Subject: floor track for our heavy handling robots

We build robot cells for foundries and forges. More and more of them need the robot to serve several machines in a row, so we want a floor-mounted linear track that carries one robot along the line as a seventh axis. We expect to buy 150 a year.

The track must give 3 m of travel between its end stops and carry 3,800 kg: robot, tool and workpiece. In an emergency stop the robot tips its base with 85 kNm, twists it with 45 kNm and pushes it with 24 kN in any horizontal direction. We need at least 1.3 m/s and 1.2 m/s² with the full load, with a rest as long as each move. Positions approached from the same side must repeat within 0.1 mm. If the control fails, the track itself must stop the loaded robot at either end.

The robot's base takes eight M20 screws, at ±292/±375 and ±279/±228 mm across/along the track from its centre. It has 12 mm dowels at 304/312 and 355/±252 mm, and needs a clear middle of 470 mm. It should stand no more than 600 mm above the floor.

Each cell leaves a strip 5.4 m long and 1.7 m wide. Floors are up to 5 mm out of level over that length, and our lifting gear takes 2.5 t. The air carries grinding dust and chips. A fence keeps people out.

Our cabinet stands beside the track and supplies a 400 V servo axis of 4 kW. The robot's own lines must travel with it: a power cable of 24 mm, a signal cable of 19 mm and an air hose of 20 mm.

## Design

**1. What the emergency stop does to the wheels**

I allow 610 kg for the carriage with its drive, so 4,410 kg moves. At rest each corner carries 4,410 × 9.81 / 4 = 10.8 kN. Tipping decides the design. With wheels 768 mm apart across the track and 822 mm along it, 85 kNm about the worst diagonal adds 76 kN. One corner is pressed down with 87 kN and the opposite one lifted with 65 kN. At 600 × 600 mm the pressed corner would see 111 kN, so I spread the wheels toward the corners of the 1,050 × 1,100 mm carriage.

**2. Rollers above, below and beside a flat rail**

Profiled ball guides could carry this, but they want mounting faces true to a few hundredths over 4.5 m, on a bed bolted to a foundry floor. I use track rollers on flat rails.
- Each corner has a 110 mm roller above the rail and another below it, because the corner really lifts.
- Each corner also has an 80 mm side roller on the rail's outer edge. Twist and push give 45 kNm / 1.054 m + 24 kN / 2 = 55 kN; the roller is good for 95 kN at rest.
- The upper and lower rollers sit on eccentric studs, the side rollers on eccentric collars, so play is set at assembly.

The rails are 124 × 24 mm bars of 42CrMo4. As a line contact the roller presses with about 1,460 MPa, so the running strip is induction-hardened, then ground. Felt wipers between steel cheeks clean the top, edge and underside at the carriage's four corners.

**3. A bed that resists twisting**

The wheels run 100 mm outboard of each beam's axis, so a corner twists its beam with 8.7 kNm. An open channel with 420 mm of 10 mm wall would see some 620 MPa in plain torsion. A closed 200 × 120 × 10 tube sees 8.7 kNm / (2 × 110 × 190 × 10) = 21 MPa. Between feet at 1,050 mm, bending adds 80 to 100 MPa.

Five cross members tie the tubes. Seats welded on top are milled afterwards, with shoulders that set the gauge and take the side rollers' thrust.

Levelling screws lift the bed while shims go under the feet; M20 bolts then clamp the stack. The bolts keep full thread with 7 mm of shims, which covers the 5 mm floor.

**4. Rack and pinion**

A 63 mm ball screw 3.6 m long, with one end held rigidly, may turn at about 660 rpm before whirling threatens. With a 40 mm lead that is 0.44 m/s, a third of what is asked. A rack has no such limit.

The rack is module 5, in three lengths, with teeth facing inward under a folded roof. Only the middle length is dowelled; the end lengths are set to its pitch with a gauge rack. A felt pinion with an oil cartridge lubricates it.

**5. Motor, gearbox and brake**

- Needed force: 4,410 × 1.2 = 5.3 kN, plus about 0.9 kN estimated friction, makes 6.2 kN, before the motor's own inertia.
- The motor gives 22 N m at stall and 64 N m peak. Through a ratio of 14, 94% efficiency and a 100 mm pinion, that is 5.8 kN rated and 16.8 kN peak.
- Speed: 4,000 rpm / 14 × π × 100 mm = 1.50 m/s. A ratio of 20 would give 1.05 m/s and fail.
- The gearbox takes 1,100 N m; peak torque at the pinion is 842 N m.
- Strokes of 3 m at 1.5 m/s² with equal rest need an estimated 16 N m rms.

The 35 N m brake holds 35 × 14 / 0.05 = 9.8 kN at the rack. The robot's 24 kN push would put 1,200 N m into the gearbox, more than it takes. As drawn the brake slips instead, so the push along the track stays unmet until the clamp asked for below is added; the absolute encoder keeps the position.

The gearbox stands on a plate with slots and a push screw, which sets the mesh. A pin that fits a vee on the bed gives the axis its zero.

**6. Ends of travel**

Each end has a cast bow with two polyurethane buffers. A pair gives 50 mm at 60 kN, about 1.5 kJ. The full load has 1.4 kJ at 0.8 m/s, but 4.9 kJ at top speed; at 0.8 m/s the motor's turning parts add an estimated 0.2 kJ. The controller must therefore monitor 0.8 m/s safely within 550 mm of each end and drop the brake above it. At the far end the buffers are met 56 mm before the side rollers would leave the rails.

**7. Carriage**

The plate is ductile iron. Casting puts the ribs, the ring round the 470 mm opening and the bracket seats in one piece; a weldment would need each rib cut, fitted and stress-relieved. Four cast roller brackets bolt under it, each with a shear key for side thrust. The drive stands on a steel support beyond the plate, clear of the robot's base.

**8. Lines**

A 300 mm wide energy chain runs in a tray on the left. Its nominal 300 mm radius is 12.5 times the thickest cable. Dividers separate motor, encoder, robot power, signal, air and earth. All lines are tied at both chain ends, and the electrical ones except earth start at connectors beside the track.

**Making it, at 150 a year**

- Sand-cast ductile iron, milled: carriage plate, roller brackets, stop brackets. The quantity carries the patterns.
- Sawn tube and bar, S355 and S235: beams, cross members, feet, seats, deck, small blocks.
- Flame-cut: floor plates. Laser-cut, some folded: covers, guards, trays, drive support, apron, gussets.
- Turned: eccentric studs in 42CrMo4, reference pin and bush in C45.
- Induction-hardened and ground: 42CrMo4 rails, sawn and drilled first, and C45 racks, with their teeth cut first.
- Bought: motor, gearbox, pinion, rollers, buffers, chain, connectors, lubricator.

**Assembly and service**

1. Weld the bed, straighten it, mill and tap the seats, paint.
2. Level the bed on its pads, shim it and bolt it down.
3. Cramp the rails to their shoulders and bolt them; set and bolt the racks with their covers.
4. Build the carriage with its rollers, fit the far stop, roll the carriage on from the near end and set the eccentrics.
5. Lower the drive 14 mm clear of mesh, push it in and bolt it. Do the same with the felt pinion.
6. Fit wipers, covers, zero reference and near stop, then tray, chain and lines.

The track rollers are greased through their studs from outside, and the felts oiled through a port in each cover.

**Check against the brief**

The clamp and end buffers asked for below are not yet in the model that follows; both hold up its release, and so do the anchor loads from a hit on those buffers and the open sums for rails, rail bolts and rollers.

- Travel 3 m between the stops: met, 3,002 mm from buffer to buffer. The usable stroke is a little under 3 m, as the software limits lie inside.
- 3,800 kg and stop moments: met by calculation for beams, with about 106 MPa against a yield of 355 MPa, and for studs; not shown for the rails, as the rollers run 40 mm beyond the seats: rail bending and the pull on the rail bolts must be worked out before release, and the 110 mm rollers' static rating checked against 91 kN; the cast plate and brackets are to be tested, and the floor anchors are left to the site, which must be given the lift and push at each floor plate. The push acts 0.2 m above the rails and adds about 4 kN to the worst roller, whose stud then sees about 360 MPa, against a yield of 650 MPa if its 42CrMo4 is ordered quenched and tempered, as it must be; the side roller's stud sees about 380 MPa, at 55 of its rated 95 kN. For the anchors I let one pair of floor plates, 729 mm apart, take the whole emergency stop: (85 + 24 × 0.512) / 0.729 = 133 kN, less half the moving weight of 43 kN, lifts a plate with 112 kN. The neighbouring feet help, so the true lift is lower. Across the track, a side roller's 55 kN can act 94 mm beyond the last foot and pushes each of its two plates with about 55 × (1 + 94 / 1,050) / 2 = 30 kN. What a hit on the end buffers adds is still to be worked out, once they are chosen.
- 24 kN push: met across the track; missed along it, where the brake slips above 9.8 kN. A spring-applied clamp on the carriage must hold the full 24 kN on the bed; how hard it jolts a moving robot has to be worked out.
- 1.3 m/s: met within the middle 1.9 m, where the carriage can speed up to 1.50 m/s; missed in the last 550 mm at each end, which are held to 0.8 m/s.
- 1.2 m/s²: met on peak force, about 7 kN with the motor's inertia against 16.8 kN. Motor heating is to be worked out from the motor's torque curve and tested, since the strokes need 16 N m rms and continuous torque falls to 9.5 N m at top speed.
- Repeatability 0.1 mm: to be tested.
- Stopping by itself if control fails: missed from top speed, so it depends on the speed monitor; by the sum missed from 0.8 m/s too, and to be tested, as load and motor together bring about 1.6 kJ to buffers that take 1.5 kJ in 50 mm. Hydraulic buffers must take 4.9 + 0.2 × (1.5 / 0.8)² = 5.6 kJ plus the drive's push, which also ends the 0.8 m/s limit. Their longer stroke and bodies lengthen the track at both ends; whether the strip's spare 0.58 m is enough must be checked with the buffers chosen.
- Robot base: met, 512 mm above the floor, with its hole pattern and opening.
- Strip 5.4 × 1.7 m: met as modelled, 4.82 × 1.46 m; the length is open again until the hydraulic buffers are chosen.
- Floor 5 mm out: met.
- Mass 2.5 t: met by estimate, about 2.0 t.
- Dust: to be tested.
- 400 V, 4 kW and the robot's lines: met.

Two more points stay open. The chain stands 705 mm high beside the robot, above its base; the buyer must be asked whether the robot's arm and load clear it. The lines lie loose on the carriage until whoever fits the robot leads and clamps them; the model has no clamps for them yet, and needs them before the carriage runs.

design.py (build123d, millimetres) builds the pieces and their assembly, and ends with product, the parts list, where each made piece names the folder of its shop programs. Part 1 of 4:

FILE: design.py
"""Floor track for a heavy industrial robot: one roller carriage on a welded bed, driven along a rack.

x runs across the track, y along it from the near end of the rails, z up from the floor.
"""

import functools
import math
from collections import namedtuple

from build123d import *


SIDES = (-1, 1)
UP, DOWN, RIGHT, LEFT, AWAY, NEAR = (0, 0, 1), (0, 0, -1), (1, 0, 0), (-1, 0, 0), (0, 1, 0), (0, -1, 0)
DRAFT, POCKET_DRAFT = 1, 1.5
LEAD_IN, FIT_PLAY = 1, 0.03
DOWEL_FIT, PRESS_FIT, SHRINK_FIT, DRIVE_FIT = 0.03, 0.05, 0.06, 0.09  # interference on the diameter
GRIND, FLANK_STOCK = 0.5, 0.2  # taken off each ground face of bar and plate, and off each tooth flank

# Floor plates and feet
FOOT_COUNT, FOOT_PITCH = 5, 1050
FLOOR_W, FLOOR_L, FLOOR_T, FLOOR_X = 315, 380, 20, 364.5
ANCHOR_D, ANCHOR_X, ANCHOR_Y, ANCHOR_SLIT = 20, 121, 151, 2.5
RISER, RISER_L, RISER_Y, CROSS_RISER_H, CROSS_RISER_X = 20, 180, 110, 15, 430
PAD_W, PAD_T, PAD_X = 150, 20, 351
FOOT_L, FOOT_W, FOOT_T = 810, 160, 20
FOOT_BOLT_X, FOOT_BOLT_Y = 375, 40
PAD_L, PAD_Z = 2 * RISER_Y - RISER, FLOOR_T + CROSS_RISER_H  # the pad lies between the long risers
FOOT_Z = PAD_Z + PAD_T

# Bed
RAIL_L, BED_L = 4500, 4480
BEAM_W, BEAM_H, BEAM_WALL, BEAM_R, BEAM_X = 120, 200, 10, 25, 284
CAP_T, CAP_CORNER = 5, 16
CROSS_W, CROSS_H, CROSS_WALL, CROSS_R = 80, 180, 8, 20
DECK_W, DECK_T = 465, 5
SEAT_W, SEAT_T, SEAT_X, SEAT_BAR = 90, 21.5, 299, 30
SEAT_PITCH = 1500  # each rail lies on three lengths of seat, within the mill's travel
SHOULDER = 5  # the rails lie against it, and the racks on it
BED_EARTH_Y, BED_EARTH_Z = 2560, 120
MID_Y = RAIL_L / 2
CROSS_L = 2 * BEAM_X - BEAM_W
SEAT_L, SEATS_Y = BED_L - 2 * SEAT_PITCH, (-SEAT_PITCH, 0, SEAT_PITCH)
BEAM_Z = FOOT_Z + FOOT_T + BEAM_H / 2
SEAT_Z = BEAM_Z + BEAM_H / 2
DECK_Z = SEAT_Z - BEAM_R + math.sqrt(BEAM_R**2 - (CROSS_L / 2 + BEAM_R - DECK_W / 2) ** 2)  # it lies on the beams' corners
FEET_Y = [MID_Y + (k - (FOOT_COUNT - 1) / 2) * FOOT_PITCH for k in range(FOOT_COUNT)]

# Rails, rack and rack cover
RAIL_W, RAIL_T, RAIL_IN, RAIL_CHAMFER = 125 - 2 * GRIND, 25 - 2 * GRIND, 283, 1.5
RUNNING_W = 52  # hardened strip along the outer edge
BOLT_X, BOLT_PITCH, BOLT_COUNT = 322.5, 125, 36
MODULE, PRESSURE_ANGLE, BACKLASH = 5, 20, 0.08
RACK_W, RACK_H, RACK_TEETH, RACK_BOLT_X, RACK_JOINT = 50 - GRIND, 45 - 2 * GRIND, 95, 269, 1
RACK_DOWEL_D, RACK_DOWEL_IN = 10, 18  # one, in the middle of the bed
COVER_T, COVER_LIP_X, COVER_STEP_X, COVER_RISE, COVER_OVER = 2, 231, 251, 16, 15
RAIL_Z, LAND_T = SEAT_Z + SEAT_T, SEAT_T + SHOULDER
RACK_Z = SEAT_Z + LAND_T
RAIL_MID, RAIL_TOP, RAIL_OUT = RAIL_Z + RAIL_T / 2, RAIL_Z + RAIL_T, RAIL_IN + RAIL_W
BOLTS_Y = [(k - (BOLT_COUNT - 1) / 2) * BOLT_PITCH for k in range(BOLT_COUNT)]  # from the middle of the bed
SEAT_BOLTS_Y = [y for y in BOLTS_Y if abs(y) < SEAT_L / 2]
TOOTH_PITCH = math.pi * MODULE
RACK_L = RACK_TEETH * TOOTH_PITCH
TEETH_Y = [(k - (RACK_TEETH - 1) / 2) * TOOTH_PITCH for k in range(RACK_TEETH)]
PITCH_X = RAIL_IN - RACK_W + MODULE
COVER_L = MID_Y + COVER_OVER

# End stops, from the end of the rails and their top
BOW_HALF, BOW_W, BOW_H, BOW_OUT, BOW_R, BOW_ARM, BOW_STOCK = 348, 52, 44, 159, 138, 212, 3
ARM_H, ARM_FROM, ARM_RAMP = 33, 34, 30
CROWN_HALF, CROWN_TOP_HALF, CROWN_H, CROWN_WALL, CROWN_FLOOR = 162, 65, 89, 9, 52
BUFFER_D, BUFFER_L, BUFFER_X, BUFFER_Z, BUFFER_FACE, BUFFER_RIBS, BUFFER_STUD = 90, 110, 60, 39, 100, 9, 20

# Roller brackets, from their inner face, the studs' axis and the middle of the rail
BRACKET_X, BRACKET_Y, BRACKET_DEPTH, BRACKET_TOP, BRACKET_STOCK = 420, 411, 105, 164, 3
BRACKET_R, BRACKET_LOW, BRACKET_FLANK = 72, -60, 5
FLANGE_Y, FLANGE_Z, FLANGE_IN = (-97, 109), 140, 48
POCKET_R, POCKET_TOP, POCKET_FLOOR, SPOT_D = 54, 138, 45, 82
BOSS_D, BOSS_H = 72, 4
BRACKET_BOLTS, KNOCK_OUT = [(x, y) for x in (-22, 78) for y in (-42, 67)], (16, 41)
SHEAR_KEY_W, SHEAR_KEY_H, SHEAR_KEY_L = 28, 16, 200  # DIN 6885; it squares the bracket and takes the side roller's thrust
LUG_X, LUG_Y, LUG_Z, LUG_STOCK, LUG_CUT_R = (-8, 66), (87, 152), (-54.5, -18.5), 2.5, 9  # carries the side roller
RECESS_X, RECESS_Y, RECESS_TOP = 60, 74, 86  # room in the flank for that roller, and to lift it out
HOLDER_PAD_Y, HOLDER_PAD_Z = 88, (20, 108)
EAR_Y, EAR_Z, EAR_X = (-194, -89), (2, 96), 18
GUARD_SCREW = (-98, 18)
FLAG_SCREWS, FLAG_DOWELS = [(-113, 61), (-163, 78)], [(-101, 78), (-178, 61)]  # for the reference plate
SHEAR_KEY = KNOCK_OUT[0], sum(FLANGE_Y) / 2
KEYWAY_W, KEYWAY_DEPTH = SHEAR_KEY_W + FIT_PLAY, SHEAR_KEY_H / 2 + 0.4

# Rollers and studs
ROLLER_D, ROLLER_W, JOURNAL_D, ROLLER_X, ECCENTRIC = 110, 32, 50, -36, 1
COLLAR_D, SHANK_D, STUD_THREAD, STUD_PITCH, STUD_SQUARE = 68, 45, 30, 1.5, 17
SHANK_END, THREAD_END, STUD_END, JOURNAL_END = 43, 74, 90, -66
SHANK_FILLET, BORE_CHAMFER = 3, 3.5
LOCK_THREAD, LOCK_NUT_D, LOCK_NUT_H, LOCK_RELIEF_D, LOCK_RELIEF_W, LOCK_GAP = 45, 65, 12, 42.6, 3, 0.5  # the nut that clamps the roller
NIPPLE_D, NIPPLE_SEAT, NIPPLE_WAY = 6, 9, 5.5
GREASE_WAY_D, GREASE_WAY_L, GREASE_OUTLET, CORE_PLUG_D = 11, 104, 4, 12
RELIEF_D, RELIEF_W, SQUARE_ROUND = 27.6, 5, 23
DISC_D, DISC_T, DISC_BORE = 80, 8, 31
SIDE_D, SIDE_W, SIDE_Y, SIDE_STUD, SIDE_STUD_L, SIDE_THREAD_L = 80, 35, 116, 30, 63, 32  # NUKRE 80, for 95 kN at rest
SIDE_FACE_D, SIDE_RACE_D, SIDE_COLLAR_D, SIDE_COLLAR_L, SIDE_ECCENTRIC = 47, 58, 35, 29, 1.5
STUD_Z = (RAIL_T + ROLLER_D) / 2
SIDE_X = RAIL_OUT + SIDE_D / 2 - BRACKET_X
SIDE_STUD_END = LUG_Z[1] - SIDE_STUD_L

# Wipers and corner covers, in the roller bracket's coordinates
HOLDER_X, HOLDER_END, HOLDER_H, HOLDER_Z, HOLDER_ARM, HOLDER_R = (-60, 105), 162, 80, 64, 124, 4
HOLDER_SCREWS_X, HOLDER_GRIP = (70, 90), 46
FELT_T, FELT_X, FELT_Z, FELT_PRESS, FELT_SHIFT, SPACER_D, SPACER_L = 6, 4, (-32, 96), 0.5, 2, 8, 5
WIPER_CHEEK_T, WIPER_CHEEK_GAP, OIL_Y, OIL_WAY_L, OIL_OUTLET, OIL_PORT = 2, 2.5, 146, 24, 4, 9
GUARD_T, GUARD_L, GUARD_Z, GUARD_LIP = 2, 643, (6, 102), 20
GUARD_NOTCH = (212, 38)  # round the reference plate
RED_T, RED_X, RED_Z, RED_SIDE, RED_TOP, RED_NOTCH = 1.5, (-62, 108), (-14, 122), 72, 26, (0, 24)
RED_RELIEF, RED_CORNER, RED_ROW, RED_LOW_X, RED_HIGH_X = 4, 5, 19, (14, 52, 92), (-48, -18)
FELT_HOLE, FELT_SEAT, OIL_X = SPACER_D + 2 * FELT_SHIFT, SPACER_L + 2 * WIPER_CHEEK_T, sum(RED_HIGH_X) / 2

# Carriage plate, from the middle of the robot face
CARRIAGE_Y = 3915
PLATE_W, PLATE_L, PLATE_T, PLATE_STOCK, PLATE_SKIN = 1050, 1100, 40, 4, 18
OPENING_D, RING_DEPTH = 470, 116
BELLY_HALF, BELLY_FLAT, BELLY_END, BELLY_DEPTH = 303, 165, 50, 88
SPINE_HALF, SPINE_DEPTH, SPINE_FROM, RIB, END_WALL = 200, 98, 365, 18, 40
CROSS_RIB_Y, CORNER_POCKET_Y, LEDGE_FROM, LEDGE_HALF, LEDGE_T = 185, 402, 455, 140, 26
CORNER_SEAT, CORNER_STEP, CORNER_STEP_DEPTH, CORNER_R = (345, 308), (352, 505), 2, 40
CHEEK_SEAT_X, CHEEK_SEAT_Y = -523, -375
SUPPORT_BOLTS = [(s * x, y) for s in SIDES for x, y in ((60, -529), (170, -529), (170, -400))]
STRIKER_W, STRIKER_BAR, STRIKER_H, STRIKER_LIP = 220, 120, 100, 27
STRIKER_Y, STRIKER_BOLT_Y, STRIKER_BOLTS_X = 546, 529, (-90, -30, 30, 90)
ROBOT_PINS = [(304, 312), (355, 252), (355, -252)]
PLATE_Z = RAIL_MID + BRACKET_TOP + PLATE_T
LIP_SEAT_DEPTH = SPINE_DEPTH - (STRIKER_BAR - STRIKER_H) - 2

# Drive support, from the line of the pinion
DRIVE_Y = -765
SUPPORT_HALF, SUPPORT_T, SUPPORT_Y, SUPPORT_WAIST, SUPPORT_OPENING = 345, 23, (-115, 395), 215, 170
SUPPORT_STOCK, EARTH_SPOT = 2, (-200, 175)
APRON_T, APRON_HALF, APRON_H, APRON_R = 25, 223, 113, 14
GUSSET_T, GUSSET_L, GUSSET_H, GUSSET_X = 15, 200, 80, 85
SLIDE_X, SLIDE_HALF, SLIDE_T, SLIDE_PLAY, SLIDE_R = (-188, 154), 125, 20 - GRIND, 4, 4
SLIDE_BOLTS = [(x, s * 98) for x in (-165, 134) for s in SIDES]
ADJUSTER, ADJUSTER_L, ADJUSTER_GAP, ADJUSTER_Y, ADJUSTER_SCREWS = 20, 60, 20, 112, 20
OILER_TEETH, OILER_Y, OILER_W, OILER_HATCH, OILER_FLANGE, OILER_SCREW_X = 14, 170, 40, 86, (160, 80, 20), 65
UNMESH = 14  # so far inward, a pinion clears the rack's cover
SUPPORT_Z = PLATE_Z - SPINE_DEPTH
DRIVE_Z = SUPPORT_Z + SLIDE_T
OILER_X = PITCH_X - MODULE * OILER_TEETH / 2

# Pinion, gearbox and motor
PINION_TEETH, PINION_W, PINION_BORE, PINION_LIFT = 20, 48, 50, 3
KEY_W, KEY_H, KEY_L, KEY_SHAFT, KEY_HUB = 14, 9, 40, 5.5, 3.8  # DIN 6885
RETAINER_D, RETAINER_T = 70, 6
BOX_HALF, BOX_H, BOX_FOOT, BOX_BOLT, BOX_PILOT, BOX_NECK = 115, 168, 15, 97, 140, 47
LID_D, LID_T, INPUT_Z, INPUT_X, STAGE_HALF = 220, 8, 85, -323, 75
BEVEL_RATIO, PLANET_RATIO, EFFICIENCY = 2, 7, 0.94
MOTOR_SQUARE, MOTOR_L, MOTOR_FLANGE, MOTOR_CORNER, MOTOR_CAP = 174, 200, 15, 50, 50
MOTOR_PILOT, MOTOR_PCD, MOTOR_SHAFT_D, MOTOR_SHAFT_L = 114.3, 200, 35, 79
MOTOR_RATED, MOTOR_PEAK, MOTOR_RPM, MOTOR_AMPS = 22, 64, 4000, 15
POWER_SOCKET_X, BRAKE_SOCKET_X, SOCKET_Z, ENCODER_SOCKET_X, ENCODER_SOCKET_Y = -172, -36, 101, -226, 62
POWER_PLUG, SMALL_PLUG, PLUG_TURN = (50, 54, 62), (28, 44, 38), -40  # socket's flange, height, reach
SHELL = 0.72  # a socket's thread, as a share of its flange
PINION_R = MODULE * PINION_TEETH / 2
DRIVE_X = PITCH_X - PINION_R
PINION_Z = RAIL_Z + PINION_LIFT
ADJUSTER_X = DRIVE_X + SLIDE_X[0] - ADJUSTER_GAP - ADJUSTER / 2
MOTOR_BOLTS = [(s * MOTOR_PCD / 8**0.5, t * MOTOR_PCD / 8**0.5) for s in SIDES for t in SIDES]

# Zero reference
MARK_Y, MARK_Z, MARK_L, MARK_H, MARK_T, MARK_STEM, MARK_OUT, MARK_BOLT = 1102, 120, 112, 34, 10, 34, 62, 32
MARK_VEE, MARK_DOWEL, MARK_BOSS_D, MARK_BOSS_H = 3, 46, 28, 6
FLAG_T, FLAG_Y, FLAG_Z = 10, (-206, -81), (-228, 90)
FLAG_GROOVE_Z, FLAG_GROOVE = (2, 42), 3  # the side guard passes through it
BUSH_D, BUSH_SEAT_D, BUSH_L, BUSH_THREAD_L = 28, 24, 36, 16
PIN_THREAD, PIN_THREAD_L, PIN_D, PIN_L, PIN_TIP, PIN_NECK, PIN_PARKED = 16, 32, 10, 62, 1, (13, 5), 2
PIN_OUT = BEAM_X + BEAM_W / 2 + MARK_OUT + PIN_PARKED + PIN_L - (BRACKET_X + EAR_X + FLAG_T)

# Tray and energy chain
CHAIN_X = -765
TRAY_W, TRAY_T, TRAY_H, TRAY_SHORT, TRAY_LONG, TRAY_JOINT = 334, 3, 24, 375, 2500, 1
SLEEPER_L, SLEEPER_W, SLEEPER_T, STRAP_OUT, STRAP_Y = 330, 60, 8, 45, 170
TRAY_SCREW_X, TRAY_SCREW_Y = 122, 15
SLEEPER_ANCHOR_X = 80  # countersunk floor anchors under the tray
LINK, CHAIN_LINKS, CHAIN_R, CHAIN_W, CHAIN_H, CHAIN_INNER_H, CHEEK = 91, 33, 305, 300, 84, 56, 8
CHAIN_PIN_D, CHAIN_PLAY, CHAIN_STOPS, BAR_W, BAR_T, LANE = 24, 0.3, (-0.5, 17.5), 40, 3, 30
FIXED_PIN_Y, MOVING_PIN_Y = 2215, 3300
END_BLOCK, END_BOLT_X, END_BOLT_Y, END_BOLT_Z, COMB_Y, COMB_Z = (54, 120), 139, 12, 23, 152, -10
TOW_ARM_W, TOW_ARM_H, TOW_ARM_L, TOW_ARM_T, ARM_CHEEK_T = 110, 58, 392, 4, 10
CHEEK_BOLTS_Y, CHEEK_BOLT_Z = (-528, -500, -445, -405), -20
BASE_W, BASE_T, BASE_Y, BASE_SLEEPERS_Y = 310, 6, (2490, 2865), (2530, 2825)
TONGUE_X, TONGUE_H, TONGUE_ROOT, BULKHEAD_X, BULKHEAD_Z = (-70, 20), 160, 16, -45, 46
HOUSING_W, HOUSING_L, HOUSING_H, HOUSING_FOOT, HOOD_H, GLAND_L, GLAND_Z = 46, 94, 68, 4.5, 76, 34, 34
HOUSING_BOLTS = (45, 105)  # the four holes of a size 16 B surface housing
BASE_EARTH, STUD_FLANGE, RING_LUG_T = (120, 2502), 1, 1.2
HOUSINGS = {"motor": (-100, 2720), "encoder": (0, 2720), "signal": (75, 2785), "power": (108, 2620)}
INSERT_PINS = {"motor": (5, 1, 6), "encoder": (2.5, 2, 8), "signal": (1.6, 4, 10), "power": (2.5, 4, 8)}
Lane = namedtuple("Lane", "number d")
LINES = {"motor": Lane(-3, 17), "air": Lane(-2, 20), "encoder": Lane(1, 11), "signal": Lane(2, 19), "power": Lane(3, 24), "earth": Lane(4, 6)}
HOODS, HOSE_END, EARTH_COIL = [(-305, -440), (-400, -265)], (-295, 445, 11), (-125, -365)  # on the robot face
TRAY_Z = SLEEPER_T + TRAY_T
FIXED_PIN_Z = TRAY_Z + CHAIN_H / 2
MOVING_PIN_Z = FIXED_PIN_Z + 2 * CHAIN_R
END_MID = sum(END_BLOCK) / 2
PLAIN_SLEEPERS_Y = (1000, 1630)
TOW_ARM_X, TOW_ARM_Z = CHEEK_SEAT_X - ARM_CHEEK_T, MOVING_PIN_Z - CHAIN_H / 2

# Travel from buffer to buffer
BUFFER_TIP = BUFFER_L - BUFFER_FACE
TRAVEL = (BUFFER_TIP - (CARRIAGE_Y + DRIVE_Y + SUPPORT_Y[0] - APRON_T), RAIL_L - BUFFER_TIP - (CARRIAGE_Y + STRIKER_Y + STRIKER_LIP))

# Loads in N and N mm: the heaviest robot of the series, and what it puts on its base in an emergency stop
PAYLOAD_KG, CARRIAGE_KG, TIPPING, TWISTING, SIDEWAYS, BUFFER_FORCE = 3800, 610, 85e6, 45e6, 24e3, 60e3
ROLLER_LOAD = 9.81 * (PAYLOAD_KG + CARRIAGE_KG) / 4 + TIPPING / 4 * math.hypot(1 / (BRACKET_X + ROLLER_X), 1 / BRACKET_Y)
SIDE_LOAD = TWISTING / (2 * (BRACKET_Y + SIDE_Y)) + SIDEWAYS / 2

# Fasteners
PITCH = {4: 0.7, 5: 0.8, 6: 1, 8: 1.25, 10: 1.5, 12: 1.75, 16: 2, 20: 2.5}
CLEAR = {4: 4.5, 5: 5.5, 6: 6.6, 8: 9, 10: 11, 12: 13.5, 16: 17.5, 20: 22}
HEXAGON = {8: (13, 5.3), 10: (16, 6.4), 12: (18, 7.5), 16: (24, 10), 20: (30, 12.5)}  # across flats, head height
SOCKET = {5: (8.5, 4), 6: (10, 5), 8: (13, 6), 12: (18, 10)}  # head, key
SINK = 2.24  # ISO 10642 head, in diameters

# Holes. kind: drill, ream, tap, sink (countersunk for a screw of size d) or seat (flat floor); a blind tap is drilled three pitches deeper.
Holes = namedtuple("Holes", "kind d depth along spots blind", defaults=[False])


def quartered(*spots):
    """Places on the robot face, repeated in its four quarters."""
    return sorted({(s * x, t * y, 0) for x, y in spots for s in SIDES for t in SIDES})


def rack_holes(middle):
    """The holes of the rack whose middle lies so far from the bed's; only the middle rack has a dowel."""
    def within(ys):
        return [(RACK_BOLT_X - PITCH_X, y - middle, RACK_H / 2) for y in ys if abs(y - middle) < RACK_L / 2]
    table = [Holes("drill", CLEAR[12], RACK_H, DOWN, within(BOLTS_Y)), Holes("ream", RACK_DOWEL_D, RACK_H, DOWN, within([0]))]
    return [row for row in table if row.spots]


def reliefs(table, side, seats=SEATS_Y):
    """Holes in a beam under those of its rail seats, in which drills, taps and bolts run out"""
    return [Holes("drill", CLEAR[row.d], BEAM_R, DOWN, [(x + side * (SEAT_X - BEAM_X), seat + y, BEAM_H / 2) for seat in seats for x, y, _ in row.spots])
            for row in table]


PAD_HOLES = [Holes("tap", 20, PAD_T, DOWN, [(FOOT_BOLT_X - PAD_X, -FOOT_BOLT_Y, PAD_T / 2)])]
FOOT_HOLES = [
    Holes("drill", CLEAR[20], FOOT_T, DOWN, [(s * FOOT_BOLT_X, -FOOT_BOLT_Y, FOOT_T) for s in SIDES]),
    Holes("tap", 20, FOOT_T, DOWN, [(s * FOOT_BOLT_X, FOOT_BOLT_Y, FOOT_T) for s in SIDES]),
]
CROSS_HOLES = [Holes("drill", 8, CROSS_WALL, UP, [(0, 0, -CROSS_H / 2)])]  # vent
LEFT_SEAT_HOLES = [Holes("tap", 20, SEAT_T, DOWN, [(SEAT_X - BOLT_X, y, SEAT_T) for y in SEAT_BOLTS_Y])]
RIGHT_SEAT_HOLES = [
    Holes("tap", 20, SEAT_T, DOWN, [(BOLT_X - SEAT_X, y, SEAT_T) for y in SEAT_BOLTS_Y]),
    Holes("tap", 12, LAND_T, DOWN, [(RACK_BOLT_X - SEAT_X, y, LAND_T) for y in SEAT_BOLTS_Y]),
]
SEAT_DOWEL_HOLES = [Holes("ream", RACK_DOWEL_D, LAND_T, DOWN, [(RACK_BOLT_X - SEAT_X, 0, LAND_T)])]
LEFT_RELIEFS, RIGHT_RELIEFS = reliefs(LEFT_SEAT_HOLES, -1), reliefs(RIGHT_SEAT_HOLES, 1) + reliefs(SEAT_DOWEL_HOLES, 1, [0])
LEFT_BEAM_HOLES = [Holes("tap", 8, BEAM_WALL, RIGHT, [(-BEAM_W / 2, BED_EARTH_Y - MID_Y, BED_EARTH_Z - BEAM_Z)])]
RIGHT_BEAM_HOLES = [Holes(kind, d, BEAM_WALL, LEFT, [(BEAM_W / 2, MARK_Y - MID_Y + s * y, MARK_Z - BEAM_Z) for s in SIDES])
                    for kind, d, y in (("tap", 6, MARK_BOLT), ("ream", 5, MARK_DOWEL))]
RAIL_HOLES = [Holes("drill", CLEAR[20], RAIL_T, DOWN, [(0, y, RAIL_T / 2) for y in BOLTS_Y])]
ARM_HOLES = [Holes("drill", CLEAR[20], ARM_H, DOWN, [(s * BOLT_X, MID_Y + y, ARM_H) for s in SIDES for y in BOLTS_Y[:2]])]
BUFFER_HOLES = [Holes("tap", 12, BUFFER_STUD + 4, NEAR, [(s * BUFFER_X, -BUFFER_FACE, BUFFER_Z) for s in SIDES], True)]
MARK_HOLES = [Holes(kind, d, MARK_T, RIGHT, [(0, s * y, 0) for s in SIDES]) for kind, d, y in (("drill", CLEAR[6], MARK_BOLT), ("ream", 5, MARK_DOWEL))]
FLAG_HOLES = [
    Holes("ream", BUSH_SEAT_D, FLAG_T, RIGHT, [(0, -sum(FLAG_Y) / 2, MARK_Z - RAIL_MID)]),
    Holes("ream", 8, FLAG_T, RIGHT, [(0, -y, z) for y, z in FLAG_DOWELS]),
    Holes("drill", CLEAR[8], FLAG_T, RIGHT, [(0, -y, z) for y, z in FLAG_SCREWS]),
]
BUSH_HOLES = [Holes("tap", PIN_THREAD, BUSH_THREAD_L, DOWN, [(0, 0, 0)], True), Holes("ream", PIN_D, BUSH_L, DOWN, [(0, 0, 0)])]
STUD_HOLES = [
    Holes("ream", CORE_PLUG_D, 8, RIGHT, [(JOURNAL_END, 0, 0)], True),
    Holes("drill", GREASE_WAY_D, GREASE_WAY_L, RIGHT, [(JOURNAL_END, 0, 0)], True),
    Holes("ream", NIPPLE_D, NIPPLE_SEAT, LEFT, [(STUD_END, 0, 0)], True),
    Holes("drill", NIPPLE_WAY, STUD_END - JOURNAL_END - GREASE_WAY_L, LEFT, [(STUD_END, 0, 0)], True),
    Holes("drill", GREASE_OUTLET, JOURNAL_D / 2, NEAR, [(ROLLER_X, ECCENTRIC + JOURNAL_D / 2, 0)], True),
]
FLANGE_HOLES = [Holes("tap", 16, 32, DOWN, [(x, y, BRACKET_TOP) for x, y in BRACKET_BOLTS], True)]
EAR_HOLES = [Holes(kind, 8, EAR_X, RIGHT, [(0, y, z) for y, z in spots]) for kind, spots in (("tap", (GUARD_SCREW, *FLAG_SCREWS)), ("ream", FLAG_DOWELS))]
HOLDER_PAD_HOLES = [Holes("tap", 8, 16, NEAR, [(x, HOLDER_PAD_Y, HOLDER_Z) for x in HOLDER_SCREWS_X], True)]
HOLDER_HOLES = [
    Holes("seat", 15, HOLDER_END - HOLDER_PAD_Y - HOLDER_GRIP, NEAR, [(x, HOLDER_END, 0) for x in HOLDER_SCREWS_X], True),
    Holes("drill", CLEAR[8], HOLDER_GRIP, NEAR, [(x, HOLDER_PAD_Y + HOLDER_GRIP, 0) for x in HOLDER_SCREWS_X]),
    Holes("tap", 5, 20, NEAR, [(x, HOLDER_END, s * RED_ROW) for x in RED_LOW_X for s in SIDES], True),
    Holes("tap", 5, 20, NEAR, [(x, HOLDER_END - FELT_SEAT, s * RED_ROW) for x in RED_HIGH_X for s in SIDES], True),
]
OIL_HOLES = [
    *[Holes(kind, d, depth, (0, 0, -s), [(OIL_X, OIL_Y, s * HOLDER_H / 2)], True)
      for s in SIDES for kind, d, depth in (("ream", NIPPLE_D, NIPPLE_SEAT), ("drill", NIPPLE_WAY, OIL_WAY_L))],
    Holes("drill", OIL_OUTLET, HOLDER_END - FELT_SEAT - OIL_Y, NEAR, [(OIL_X, HOLDER_END - FELT_SEAT, s * RED_ROW) for s in SIDES], True),
]
FACE_HOLES = [
    Holes("drill", CLEAR[16], PLATE_T, DOWN, quartered(*[(BRACKET_X + x, BRACKET_Y + y) for x, y in BRACKET_BOLTS])),
    Holes("drill", 8, PLATE_T, DOWN, quartered((BRACKET_X + KNOCK_OUT[0], BRACKET_Y + KNOCK_OUT[1]))),
    Holes("seat", 34, 12, DOWN, quartered((340, 332)), True),
    Holes("drill", CLEAR[20], PLATE_T + PLATE_STOCK, DOWN, quartered((340, 332))),
    Holes("seat", 25, 10, DOWN, quartered((485, 0), (0, 485)), True),
    Holes("drill", CLEAR[16], LEDGE_T, DOWN, quartered((485, 0), (0, 485))),
    Holes("tap", 16, LEDGE_T, DOWN, quartered((482, 112), (112, 482))),
    Holes("tap", 16, PLATE_T + PLATE_STOCK, DOWN, quartered((260, 355))),
    Holes("tap", 16, 30, DOWN, quartered((238, 268), (380, 283)), True),
    Holes("tap", 20, PLATE_T + PLATE_STOCK, DOWN, quartered((292, 375), (279, 228))),
    Holes("tap", 12, 24, DOWN, quartered((322, 294)), True),
    Holes("ream", 12 - DOWEL_FIT, 24, DOWN, quartered(*ROBOT_PINS[:2]), True),
]
SPINE_HOLES = [Holes("tap", 16, 32, UP, [(x, y, -SPINE_DEPTH) for x, y in (*SUPPORT_BOLTS, *[(x, STRIKER_BOLT_Y) for x in STRIKER_BOLTS_X])], True)]
KEY_SEATS = [spot[:2] for spot in quartered((BRACKET_X + SHEAR_KEY[0], BRACKET_Y + SHEAR_KEY[1]))]
EDGE_HOLES = [
    Holes("tap", 10, 22, RIGHT, [(CHEEK_SEAT_X, y, CHEEK_BOLT_Z) for y in CHEEK_BOLTS_Y], True),
    *[Holes("tap", 5, 10, (-s, 0, 0), [(s * PLATE_W / 2, y, z) for y in (-195, -65, 65, 195) for z in (-15, -59)], True) for s in SIDES],
]
SUPPORT_HOLES = [
    Holes("drill", CLEAR[16], SUPPORT_T, DOWN, [(x, y - DRIVE_Y, 0) for x, y in SUPPORT_BOLTS]),
    Holes("tap", 16, SUPPORT_T, DOWN, [(DRIVE_X + x, y, 0) for x, y in SLIDE_BOLTS]),
    Holes("tap", 8, SUPPORT_T, DOWN, [(ADJUSTER_X, ADJUSTER_Y + s * ADJUSTER_SCREWS, 0) for s in SIDES]),
    Holes("tap", 8, SUPPORT_T, DOWN, [(OILER_X - UNMESH / 2 + s * OILER_SCREW_X, OILER_Y, 0) for s in SIDES]),
    Holes("tap", 8, SUPPORT_T, DOWN, [(*EARTH_SPOT, 0)]),
]
OILER_FLANGE_HOLES = [
    Holes("drill", CLEAR[8], OILER_FLANGE[2], DOWN, [(s * OILER_SCREW_X, 0, OILER_FLANGE[2]) for s in SIDES]),
    Holes("tap", 12, OILER_FLANGE[2], DOWN, [(UNMESH / 2, 0, OILER_FLANGE[2])]),
]
APRON_HOLES = [Holes("tap", 10, APRON_T, AWAY, [(s * BUFFER_X, -APRON_T, -35) for s in SIDES])]
STRIKER_HOLES = [Holes("drill", CLEAR[16], STRIKER_H, DOWN, [(x, STRIKER_BOLT_Y - STRIKER_Y, 0) for x in STRIKER_BOLTS_X])]
SLIDE_HOLES = [Holes("tap", 12, SLIDE_T, DOWN, [(s * BOX_BOLT, t * BOX_BOLT, 0) for s in SIDES for t in SIDES])]
ADJUSTER_HOLES = [
    Holes("drill", CLEAR[8], ADJUSTER, DOWN, [(0, s * ADJUSTER_SCREWS, ADJUSTER / 2) for s in SIDES]),
    Holes("tap", 10, ADJUSTER, RIGHT, [(-ADJUSTER / 2, 0, 0)]),
]
SLEEPER_HOLES = [
    Holes("sink", 8, SLEEPER_T, DOWN, [(s * SLEEPER_ANCHOR_X, 0, SLEEPER_T) for s in SIDES]),
    Holes("tap", 4, SLEEPER_T, DOWN, [(s * TRAY_SCREW_X, t * TRAY_SCREW_Y, SLEEPER_T) for s in SIDES for t in SIDES]),
    Holes("tap", 6, SLEEPER_T, DOWN, [(s * END_BOLT_X, t * END_BOLT_Y, SLEEPER_T) for s in SIDES for t in SIDES]),
]
STRAP_HOLES = SLEEPER_HOLES[:2]
TOW_ARM_HOLES = [Holes("drill", CLEAR[6], TOW_ARM_T, DOWN, [(CHAIN_X - TOW_ARM_X + s * END_BOLT_X, t * END_BOLT_Y, 0) for s in SIDES for t in SIDES])]
HOUSING_SCREWS = [(x + u / 2, y + v / 2) for x, y in HOUSINGS.values() for u, v, _ in quartered(HOUSING_BOLTS)]
BASE_HOLES = [Holes("tap", 5, BASE_T, DOWN, [(x, y - BASE_Y[0], BASE_T) for x, y in HOUSING_SCREWS])]
BASE_SCREWS = [(s * END_BOLT_X, y - END_BOLT_Y) for y in BASE_SLEEPERS_Y for s in SIDES]
END_SCREWS = [(s * END_BOLT_X, END_MID + t * END_BOLT_Y) for s in SIDES for t in SIDES]
# The tray's countersunk screws are M4, so that their heads end inside the sheet
TRAY_ROWS = (STRAP_Y - TRAY_SCREW_Y, TRAY_SHORT - TRAY_SCREW_Y, TRAY_SHORT + TRAY_SCREW_Y, *[y - TRAY_SCREW_Y for y in PLAIN_SLEEPERS_Y])
TRAY_SCREWS = [(s * TRAY_SCREW_X, y) for y in TRAY_ROWS for s in SIDES]
SHORT_TRAY_HOLES = [Holes("sink", 4, TRAY_T, DOWN, [(x, y, TRAY_T) for x, y in TRAY_SCREWS if y < TRAY_SHORT])]
LONG_TRAY_HOLES = [
    Holes("sink", 4, TRAY_T, DOWN, [(x, y - TRAY_SHORT, TRAY_T) for x, y in TRAY_SCREWS if y > TRAY_SHORT]),
    Holes("drill", CLEAR[6], TRAY_T, DOWN, [(x, y - TRAY_SHORT, TRAY_T) for x, y in (*BASE_SCREWS, *[(x, FIXED_PIN_Y + y) for x, y in END_SCREWS])]),
]


# ---------------------------------------------------------------- features that many pieces share

ON_BASE = (Align.CENTER, Align.CENTER, Align.MIN)


def block(xs, ys, zs, mode=Mode.ADD):
    """A box between two values on each axis."""
    with Locations((sum(xs) / 2, sum(ys) / 2, sum(zs) / 2)):
        Box(*(abs(b - a) for a, b in (xs, ys, zs)), mode=mode)


def rod(d, start, along, length, mode=Mode.ADD):
    """A cylinder from a point along a direction."""
    with Locations(Plane(start, z_dir=along)):
        Cylinder(d / 2, length, align=ON_BASE, mode=mode)


def patch(us, vs, radius=0, mode=Mode.ADD):
    """A sketch rectangle between two values on each axis."""
    size = abs(us[1] - us[0]), abs(vs[1] - vs[0])
    with Locations((sum(us) / 2, sum(vs) / 2)):
        if radius:
            RectangleRounded(*size, radius, mode=mode)
        else:
            Rectangle(*size, mode=mode)


def outline(corners, plane=Plane.XY):
    """A sketch through corners (u, v) or (u, v, radius)."""
    turning = sum(a[0] * b[1] - b[0] * a[1] for a, b in zip(corners, [*corners[1:], corners[0]]))
    with BuildSketch(plane) as sketch:
        Polygon(*[c[:2] for c in (corners if turning > 0 else corners[::-1])], align=None)
        for u, v, radius in (c for c in corners if len(c) == 3):
            fillet(sketch.vertices().sort_by_distance((u, v, 0))[0], radius)
    return sketch.sketch


def both_sides(corners):
    """The corners of a half outline, and then those of its mirror image."""
    return [*corners, *[(-c[0], *c[1:]) for c in reversed(corners)]]


def turned(corners, axis=Axis.Z, mode=Mode.ADD):
    """Revolves corners (r, z) about z, or (x, r) about x."""
    revolve(outline(corners, Plane(axis.position, x_dir=RIGHT, z_dir=NEAR)), axis, mode=mode)


def blend(piece, radius, *places):
    """Fillets the edges nearest to these places."""
    fillet([piece.edges().sort_by_distance(place)[0] for place in places], radius)


def drill(table):
    """Cuts a table of holes."""
    for row in table:
        with Locations(*[Plane(spot, z_dir=row.along) for spot in row.spots]):
            Cylinder((CLEAR[row.d] if row.kind == "sink" else row.d) / 2, row.depth, align=ON_BASE, mode=Mode.SUBTRACT)
            if row.kind == "sink":
                Cone(SINK * row.d / 2, 0, SINK * row.d / 2, align=ON_BASE, mode=Mode.SUBTRACT)
            if row.kind == "tap" and row.blind:
                Cylinder((row.d - PITCH[row.d]) / 2, row.depth + 3 * PITCH[row.d], align=ON_BASE, mode=Mode.SUBTRACT)


def bar(size, holes=(), base=False):
    """A sawn length of flat or square bar with its holes."""
    with BuildPart() as piece:
        Box(*size, align=ON_BASE if base else Align.CENTER)
        drill(holes)
    return piece.part


def channel(width, height, t):
    """The section of a folded channel whose back lies on v = 0, bent on a radius of one thickness."""
    return both_sides([(width / 2, 0, 2 * t), (width / 2, height), (width / 2 - t, height), (width / 2 - t, t, t)])


def mirrored(shape):
    """The other hand of a piece."""
    with BuildPart() as piece:
        add(shape)
        mirror(about=Plane.XZ, mode=Mode.REPLACE)
    return piece.part


def gear(teeth, backlash):
    """An involute spur gear's sketch, with a tooth on +x."""
    pitch_r = MODULE * teeth / 2
    base_r, root_r, tip_r = pitch_r * math.cos(math.radians(PRESSURE_ANGLE)), pitch_r - 1.25 * MODULE, pitch_r + MODULE

    def involute(r):
        angle = math.acos(min(base_r / r, 1))
        return math.tan(angle) - angle

    def flank(tooth, side, r):
        angle = math.tau * tooth / teeth + side * ((TOOTH_PITCH / 2 - backlash) / (2 * pitch_r) + involute(pitch_r) - involute(r))
        return r * math.cos(angle), r * math.sin(angle)

    def root(tooth, side):
        """The fillet that the hob's rounded tip rolls out, from the root circle up to the base circle."""
        slope, nose, points = math.tan(math.radians(PRESSURE_ANGLE)), 0.2 * MODULE, []
        middle = TOOTH_PITCH / 4 - backlash / 2 + (pitch_r - root_r) * slope + nose * math.tan(math.radians(45 - PRESSURE_ANGLE / 2))
        deep = pitch_r - root_r - nose
        for roll in (deep / slope * share for share in (0, 0.2, 0.4, 0.6, 0.8)):
            reach = 1 + nose / math.hypot(roll, deep)
            turn = 360 * tooth / teeth + side * math.degrees((middle + roll) / pitch_r)
            points.append(Vector(pitch_r - deep * reach, -side * roll * reach).rotate(Axis.Z, turn))
        return [*points, Vector(flank(tooth, side, base_r))]

    radii = [base_r + (tip_r - base_r) * (k / 6) ** 2 for k in range(7)]
    with BuildSketch() as sketch:
        with BuildLine():
            for k in range(teeth):
                Spline([flank(k, -1, r) for r in radii])
                RadiusArc(flank(k, -1, tip_r), flank(k, 1, tip_r), -tip_r)
                Spline([flank(k, 1, r) for r in reversed(radii)])
                Spline(root(k, 1)[::-1])
                RadiusArc(root(k, 1)[0], root(k + 1, -1)[0], -root_r)
                Spline(root(k + 1, -1))
        make_face()
    return sketch.sketch


# ---------------------------------------------------------------- floor plates and bed


def make_floor_plate():
    with BuildPart() as piece:
        with BuildSketch():
            Rectangle(FLOOR_W, FLOOR_L)
            with GridLocations(2 * ANCHOR_X, 2 * ANCHOR_Y, 2, 2):
                Circle(ANCHOR_D / 2, mode=Mode.SUBTRACT)
            # the torch runs in from the edge to each anchor hole
            with GridLocations(2 * ANCHOR_X, ANCHOR_Y + FLOOR_L / 2, 2, 2):
                Rectangle(ANCHOR_SLIT, FLOOR_L / 2 - ANCHOR_Y, mode=Mode.SUBTRACT)
        extrude(amount=FLOOR_T)
    return piece.part


def make_long_riser():
    return bar((RISER_L, RISER, RISER), base=True)


def make_cross_riser():
    return bar((RISER, PAD_L, CROSS_RISER_H), base=True)


def make_foot_pad():
    return bar((PAD_W, PAD_L, PAD_T), PAD_HOLES)


def make_foot():
    """Its levelling screws only lift it while the site's shims go under; it then bears on its whole width, and its bolts clamp it."""
    return bar((FOOT_L, FOOT_W, FOOT_T), FOOT_HOLES, base=True)


def hollow_section(plane, width, height, wall, radius, length, holes):
    """A length of EN 10219 rectangular tube."""
    with BuildPart() as piece:
        with BuildSketch(plane):
            RectangleRounded(width, height, radius)
            RectangleRounded(width - 2 * wall, height - 2 * wall, radius - wall, mode=Mode.SUBTRACT)
        extrude(amount=length / 2, both=True)
        drill(holes)
    return piece.part


def make_left_beam():
    return hollow_section(Plane.XZ, BEAM_W, BEAM_H, BEAM_WALL, BEAM_R, BED_L, LEFT_RELIEFS + LEFT_BEAM_HOLES)


def make_right_beam():
    return hollow_section(Plane.XZ, BEAM_W, BEAM_H, BEAM_WALL, BEAM_R, BED_L, RIGHT_RELIEFS + RIGHT_BEAM_HOLES)


def make_cross_member():
    return hollow_section(Plane.YZ, CROSS_W, CROSS_H, CROSS_WALL, CROSS_R, CROSS_L, CROSS_HOLES)


def beam_cap_corners():
    """The cut corners vent the beam."""
    u, v = BEAM_W / 2 - BEAM_WALL, BEAM_H / 2 - BEAM_WALL
    return both_sides([(u - CAP_CORNER, -v), (u, CAP_CORNER - v), (u, v - CAP_CORNER), (u - CAP_CORNER, v)])


def make_beam_cap():
    with BuildPart() as piece:
        extrude(outline(beam_cap_corners(), Plane.XZ), CAP_T / 2, both=True)
    return piece.part


def make_deck():
    return bar((DECK_W, BED_L, DECK_T), base=True)


def rail_seat(side, holes):
    """The two shoulders give the gauge, and take the side rollers' thrust."""
    with BuildPart() as piece:
        Box(SEAT_W, SEAT_L, LAND_T, align=ON_BASE)
        block((side * (RAIL_IN - SEAT_X), side * SEAT_W), (-MID_Y, MID_Y), (SEAT_T, LAND_T), Mode.SUBTRACT)
        drill(holes)
    return piece.part


def make_left_rail_seat():
    return rail_seat(-1, LEFT_SEAT_HOLES)


def make_right_rail_seat():
    return rail_seat(1, RIGHT_SEAT_HOLES)


def make_dowelled_rail_seat():
    return rail_seat(1, RIGHT_SEAT_HOLES + SEAT_DOWEL_HOLES)


def make_rail():
    """Its chamfers clear the shoulder's corner, and lead rollers and felts on at the ends."""
    with BuildPart() as piece:
        block((RAIL_IN - BOLT_X, RAIL_OUT - BOLT_X), (-MID_Y, MID_Y), (-RAIL_T / 2, RAIL_T / 2))
        chamfer(piece.edges().filter_by(Plane.XY), RAIL_CHAMFER)
        drill(RAIL_HOLES)
    return piece.part


def rack(middle):
    """A rack about its pitch line. It ends short of the middle of a gap, so that the next one can be set to the pitch."""
    slope, root = math.tan(math.radians(PRESSURE_ANGLE)), 1.25 * MODULE
    at_root, at_tip = TOOTH_PITCH / 4 + root * slope, TOOTH_PITCH / 4 - MODULE * slope
    flanks = [corner for y in TEETH_Y for corner in ((root, y - at_root), (-MODULE, y - at_tip), (-MODULE, y + at_tip), (root, y + at_root))]
    end = (RACK_L - RACK_JOINT) / 2
    back = [(root, end), (RACK_W - MODULE, end), (RACK_W - MODULE, -end), (root, -end)]
    with BuildPart() as piece:
        extrude(outline([*flanks, *back]), RACK_H / 2, both=True)
        drill(rack_holes(middle))
    return piece.part


def make_end_rack():
    """A gauge rack across the joint sets it, within its bolt holes; the twelve bolts then hold 85 kN by friction."""
    return rack(RACK_L)


def make_middle_rack():
    return rack(0)


def rack_cover_holes(way):
    return [Holes("drill", CLEAR[12], COVER_T, DOWN, [(0, y, COVER_T) for y in BOLTS_Y if y * way > 0])]


def rack_cover(way):
    """A folded strip whose raised lip roofs the teeth, from the middle of the bed to one end."""
    lip, step, back, t = COVER_LIP_X - RACK_BOLT_X, COVER_STEP_X - RACK_BOLT_X, RAIL_IN - RACK_BOLT_X, COVER_T
    section = [(back, 0), (back, t), (step, t, t), (step, COVER_RISE + t, 2 * t), (lip, COVER_RISE + t),
               (lip, COVER_RISE), (step - t, COVER_RISE, t), (step - t, 0, 2 * t)]
    with BuildPart() as piece:
        extrude(outline(section, Plane.XZ), COVER_L, dir=(0, way, 0))
        drill(rack_cover_holes(way))
    return piece.part


def make_near_rack_cover():
    return rack_cover(-1)


def make_far_rack_cover():
    return rack_cover(1)


def stop_casting():
    """The stop bracket as cast, parted at its underside."""
    inner, front, back = BOW_HALF - BOW_W, 2 - BOW_OUT, BOW_STOCK - BUFFER_FACE
    bow = both_sides([(BOW_HALF, -BOW_OUT, BOW_R), (BOW_HALF, BOW_ARM, 5), (inner, BOW_ARM, 5), (inner, BOW_W - BOW_OUT, BOW_R - BOW_W)])
    gable = both_sides([(CROWN_HALF + 5, -BOW_STOCK), (CROWN_HALF + 5, BOW_H - 4), (CROWN_TOP_HALF, CROWN_H, 12)])
    with BuildPart() as crown:
        with BuildSketch(Plane.XY.offset(-BOW_STOCK)):
            patch((-CROWN_HALF, CROWN_HALF), (front, back), 8)
        extrude(amount=CROWN_H + 2 * BOW_STOCK, taper=DRAFT)
        extrude(outline(gable, Plane.XZ), BOW_OUT, mode=Mode.INTERSECT)
    with BuildPart() as pockets:
        with BuildSketch(Plane.XY.offset(CROWN_FLOOR)):
            across = (front + CROWN_WALL + 1, -BUFFER_FACE - CROWN_WALL - 1)
            patch((CROWN_WALL - CROWN_TOP_HALF, CROWN_TOP_HALF - CROWN_WALL), across, 5)
            for s in SIDES:
                patch((s * CROWN_TOP_HALF, s * CROWN_HALF), across, 5)
        extrude(amount=CROWN_H - CROWN_FLOOR + 1, taper=-POCKET_DRAFT)
        fillet(pockets.edges().group_by(Axis.Z)[0], 3)
    with BuildPart() as piece:
        extrude(outline(bow, Plane.XY.offset(-BOW_STOCK)), BOW_H + BOW_STOCK, taper=DRAFT)
        fillet(piece.edges().group_by(Axis.Z)[-1], 3)
        add(crown.part)
        add(pockets.part, mode=Mode.SUBTRACT)
        blend(piece, 2, *[(s * CROWN_HALF, BOW_W - BOW_OUT - 0.5, BOW_H / 2) for s in SIDES])
    return piece.part


def make_stop_bracket():
    across, ramp = (-BOW_HALF - 1, BOW_HALF + 1), (BOW_H + 1 - ARM_H) / math.tan(math.radians(ARM_RAMP))
    over_arms = [(ARM_FROM - ramp, BOW_H + 1), (ARM_FROM, ARM_H), (BOW_ARM + 1, ARM_H), (BOW_ARM + 1, BOW_H + 1)]
    with BuildPart() as piece:
        add(stop_casting())
        block(across, (-BOW_OUT - 1, BOW_ARM + 1), (-BOW_STOCK, 0), Mode.SUBTRACT)
        extrude(outline(over_arms, Plane.YZ), across[1], both=True, mode=Mode.SUBTRACT)
        block((-CROWN_HALF, CROWN_HALF), (-BUFFER_FACE, 0), (0, CROWN_H + 1), Mode.SUBTRACT)
        drill(ARM_HOLES + BUFFER_HOLES)
    return piece.part


def reference_block_corners():
    half, stem = MARK_L / 2, MARK_STEM / 2
    return [(0, -half), (MARK_T, -half), (MARK_T, -stem, 6.5), (MARK_OUT, -stem), (MARK_OUT, stem), (MARK_T, stem, 6.5), (MARK_T, half), (0, half)]


def make_reference_block():
    with BuildPart() as piece:
        extrude(outline(reference_block_corners()), MARK_H / 2, both=True)
        block((MARK_OUT - MARK_BOSS_H, MARK_OUT), (-MARK_STEM, MARK_STEM), (-MARK_H, MARK_H), Mode.SUBTRACT)
        rod(MARK_BOSS_D, (MARK_OUT, 0, 0), LEFT, MARK_BOSS_H)
        # the vee that marks the axis's zero
        extrude(outline([(MARK_OUT, -MARK_VEE), (MARK_OUT, MARK_VEE), (MARK_OUT - MARK_VEE, 0)]), MARK_H / 2, both=True, mode=Mode.SUBTRACT)
        drill(MARK_HOLES)
    return piece.part


# ---------------------------------------------------------------- tray


def tray(length, holes):
    with BuildPart() as piece:
        extrude(outline(channel(TRAY_W, TRAY_H, TRAY_T), Plane.XZ), length, dir=AWAY)
        drill(holes)
    return piece.part


def make_short_tray():
    return tray(TRAY_SHORT - TRAY_JOINT, SHORT_TRAY_HOLES)


def make_long_tray():
    return tray(TRAY_LONG, LONG_TRAY_HOLES)


def make_tray_sleeper():
    return bar((SLEEPER_L, SLEEPER_W, SLEEPER_T), SLEEPER_HOLES, base=True)


def make_tray_strap():
    with BuildPart() as piece:
        block((-SLEEPER_L / 2, SLEEPER_L / 2 + STRAP_OUT), (-SLEEPER_W / 2, SLEEPER_W / 2), (0, SLEEPER_T))
        drill(STRAP_HOLES)
    return piece.part


def connector_bracket_holes():
    """The holes in the upright tongue: diameter, x, z."""
    return [(21, BULKHEAD_X, BULKHEAD_Z), *[(22, sum(TONGUE_X) / 2 + s * 23, TONGUE_H - 22) for s in SIDES]]


def make_connector_bracket():
    length, t = BASE_Y[1] - BASE_Y[0], BASE_T
    tongue = [(length - TONGUE_ROOT, 0), (length, 0, 2 * t), (length, TONGUE_H), (length - t, TONGUE_H), (length - t, t, t), (length - TONGUE_ROOT, t)]
    with BuildPart() as piece:
        block((-BASE_W / 2, BASE_W / 2), (0, length - TONGUE_ROOT), (0, t))
        extrude(outline(tongue, Plane.YZ.offset(TONGUE_X[0])), TONGUE_X[1] - TONGUE_X[0])
        for d, x, z in connector_bracket_holes():
            rod(d, (x, length, z), NEAR, t, Mode.SUBTRACT)
        drill([*BASE_HOLES, Holes("drill", CLEAR[6], t, DOWN, [(x, y - BASE_Y[0], t) for x, y in BASE_SCREWS])])
    return piece.part

# ---------------------------------------------------------------- carriage


def carriage_casting():
    """The carriage plate as cast, parted at the robot face."""
    parting, slab = Plane.XY.offset(PLATE_STOCK), PLATE_T + 2 * PLATE_STOCK
    ring_r, inner, outer = OPENING_D / 2 + RIB, SPINE_HALF + 8, PLATE_W / 2 - RIB
    with BuildPart() as bays:
        with BuildSketch(parting.offset(-slab)):
            for s, t, _ in quartered((1, 1)):
                patch((s * inner, s * outer), (t * (CROSS_RIB_Y + RIB), t * BRACKET_Y), 12)
        extrude(amount=-RING_DEPTH, taper=-POCKET_DRAFT)
        fillet(bays.edges().group_by(Axis.Z)[-1], 8)
    with BuildPart() as belly:
        with BuildSketch(Plane.YZ):
            with BuildLine():
                Polyline((0, 0), (BELLY_HALF + 2, 0), (BELLY_HALF, -BELLY_END))
                TangentArc((BELLY_FLAT, -BELLY_DEPTH), (BELLY_HALF, -BELLY_END), tangent=(1, 0))
                Line((0, -BELLY_DEPTH), (BELLY_FLAT, -BELLY_DEPTH))
                mirror(about=Plane.YZ)
            make_face()
        extrude(amount=PLATE_W, both=True)
        add(bays.part, mode=Mode.SUBTRACT)
    with BuildPart() as pockets:
        with BuildSketch(Plane.XY.offset(-PLATE_SKIN)) as floors:
            for s in SIDES:
                patch((s * inner, s * outer), (-CROSS_RIB_Y, CROSS_RIB_Y))
                for t in SIDES:
                    patch((s * inner, s * (CORNER_SEAT[0] - RIB)), (t * CORNER_POCKET_Y, t * (PLATE_L / 2 - RIB)))
            Rectangle(2 * (SPINE_HALF - RIB), PLATE_L - 2 * END_WALL)
            Circle(ring_r, mode=Mode.SUBTRACT)
            # two ribs in line with the buffers bear the rear striker's heel
            for s in SIDES:
                patch((s * BUFFER_X - RIB / 2, s * BUFFER_X + RIB / 2), (0, PLATE_L), mode=Mode.SUBTRACT)
            with Locations(*[spot for spot in SUPPORT_BOLTS if spot[1] > END_WALL - PLATE_L / 2]):
                Circle(26, mode=Mode.SUBTRACT)
            fillet(floors.vertices(), 12)
        extrude(amount=-RING_DEPTH, taper=-POCKET_DRAFT)
        # a ledge at each edge thickens the skin under its threads
        with BuildSketch():
            for s in SIDES:
                patch((s * LEDGE_FROM, s * PLATE_W), (-LEDGE_HALF, LEDGE_HALF), 12)
                patch((-LEDGE_HALF, LEDGE_HALF), (s * LEDGE_FROM, s * PLATE_L), 12)
        extrude(amount=-LEDGE_T, taper=POCKET_DRAFT, mode=Mode.SUBTRACT)
        fillet(pockets.edges().filter_by_position(Axis.Z, -LEDGE_T - 1, 0), 3.5)
    with BuildPart() as piece:
        block((-PLATE_W, PLATE_W), (-PLATE_L, PLATE_L), (PLATE_STOCK - slab, PLATE_STOCK))
        add(belly.part)
        with BuildSketch(parting):
            Rectangle(2 * SPINE_HALF, PLATE_L + END_WALL)
        extrude(amount=-SPINE_DEPTH - 2 * PLATE_STOCK, taper=DRAFT)
        with BuildSketch(parting):
            Rectangle(PLATE_W, PLATE_L)
        extrude(amount=-2 * RING_DEPTH, taper=DRAFT, mode=Mode.INTERSECT)
        turned([(0, 0), (ring_r + 4, 0), (ring_r + 2, -RING_DEPTH), (0, -RING_DEPTH)])
        add(pockets.part, mode=Mode.SUBTRACT)
        turned([(0, PLATE_STOCK), (OPENING_D / 2, PLATE_STOCK), (OPENING_D / 2 + 3, -RING_DEPTH), (0, -RING_DEPTH)], mode=Mode.SUBTRACT)
        blend(piece, 4, *[(x, y, PLATE_STOCK - slab) for x, y, _ in quartered((SPINE_HALF, BRACKET_Y))])
    return piece.part


def make_carriage_plate():
    with BuildPart() as piece:
        add(carriage_casting())
        split(bisect_by=Plane.XY, keep=Keep.BOTTOM)
        # seats for the roller brackets below, and a step at each corner above
        for (x, y), level, depth in ((CORNER_SEAT, -PLATE_T, -PLATE_STOCK), (CORNER_STEP, 0, -CORNER_STEP_DEPTH)):
            with BuildSketch(Plane.XY.offset(level)):
                for s in SIDES:
                    for t in SIDES:
                        patch((s * x, s * PLATE_W), (t * y, t * PLATE_L), CORNER_R)
            extrude(amount=depth, mode=Mode.SUBTRACT)
        with BuildSketch(Plane.XY.offset(-PLATE_T)), Locations(*KEY_SEATS):
            SlotOverall(SHEAR_KEY_L, SHEAR_KEY_W, rotation=90)
        extrude(amount=SHEAR_KEY_H / 2, mode=Mode.SUBTRACT)
        # seats for the drive support, the rear striker and the chain arm
        for s in SIDES:
            block((-CORNER_SEAT[0], CORNER_SEAT[0]), (s * SPINE_FROM, s * PLATE_L), (-RING_DEPTH, -SPINE_DEPTH), Mode.SUBTRACT)
        block((-CORNER_SEAT[0], CORNER_SEAT[0]), (STRIKER_Y, PLATE_L), (-RING_DEPTH, -LIP_SEAT_DEPTH), Mode.SUBTRACT)
        with BuildSketch():
            patch((-PLATE_W, CHEEK_SEAT_X), (-PLATE_L, CHEEK_SEAT_Y + LUG_CUT_R), LUG_CUT_R)
        extrude(amount=-BELLY_END, mode=Mode.SUBTRACT)
        drill(FACE_HOLES + SPINE_HOLES + EDGE_HOLES)
    return piece.part


def bracket_flanks(radius, top):
    """Corners of the right half of a U with a round bottom and flanks that lean out: the low one, and then the top."""
    lean = math.radians(BRACKET_FLANK)
    half = radius / math.cos(lean)
    low = (half - radius * math.tan(lean), BRACKET_LOW - radius, radius - 1)
    return low, (half + (top - BRACKET_LOW) * math.tan(lean), top)


@functools.cache
def bracket_casting():
    """The roller bracket as cast, parted at its inner face."""
    low, (neck, _) = bracket_flanks(BRACKET_R, FLANGE_Z)
    top = BRACKET_TOP + BRACKET_STOCK + 1
    body = [low, (neck, FLANGE_Z, 12), (FLANGE_Y[1], FLANGE_Z, 5), (FLANGE_Y[1], top), (FLANGE_Y[0], top),
            (FLANGE_Y[0], FLANGE_Z, 10), (1 - neck, FLANGE_Z - 12, 10), (-low[0], *low[1:])]
    pocket_low, pocket_high = bracket_flanks(POCKET_R, POCKET_TOP)
    with BuildPart() as pocket:
        mouth = outline(both_sides([pocket_low, (*pocket_high, 8)]), Plane((BRACKET_DEPTH, 0, 0), x_dir=NEAR, z_dir=LEFT))
        extrude(mouth, BRACKET_DEPTH - POCKET_FLOOR - BRACKET_STOCK, taper=POCKET_DRAFT)
        fillet(pocket.edges().group_by(Axis.X)[0], 4)
    lug = (BRACKET_R - 15, LUG_Y[1]), (LUG_Z[0] - LUG_STOCK, LUG_Z[1] + LUG_STOCK)
    with BuildPart() as piece:
        extrude(outline(body, Plane.YZ), BRACKET_DEPTH, taper=DRAFT)
        for ys, zs, depth in (*[(*lug, x) for x in LUG_X],
                              ((BRACKET_R, HOLDER_PAD_Y + BRACKET_STOCK + 1), HOLDER_PAD_Z, BRACKET_DEPTH - 6),
                              ((EAR_Y[0], -BRACKET_R), EAR_Z, EAR_X + BRACKET_STOCK)):
            with BuildSketch(Plane.YZ):
                patch(ys, zs, 4)
            extrude(amount=depth, taper=DRAFT)
        add(pocket.part, mode=Mode.SUBTRACT)
        fillet(piece.faces().sort_by(Axis.X)[-1].edges().filter_by_position(Axis.Z, -top, BRACKET_TOP), 3)
        # the flange's overhang and the studs' bosses lie on the other side of the parting
        with BuildSketch(Plane.YZ):
            patch(FLANGE_Y, (FLANGE_Z, top))
        extrude(amount=-FLANGE_IN, taper=DRAFT)
        with Locations(*[Plane((0, 0, s * STUD_Z), z_dir=LEFT) for s in SIDES]):
            Cone(BOSS_D / 2 + BOSS_H, BOSS_D / 2 - BRACKET_STOCK, BOSS_H + BRACKET_STOCK, align=ON_BASE)
        blend(piece, 3, (EAR_X + BRACKET_STOCK, -BRACKET_R - 9, sum(EAR_Z) / 2), (LUG_X[1], BRACKET_R + 2, sum(LUG_Z) / 2))
    return piece.part
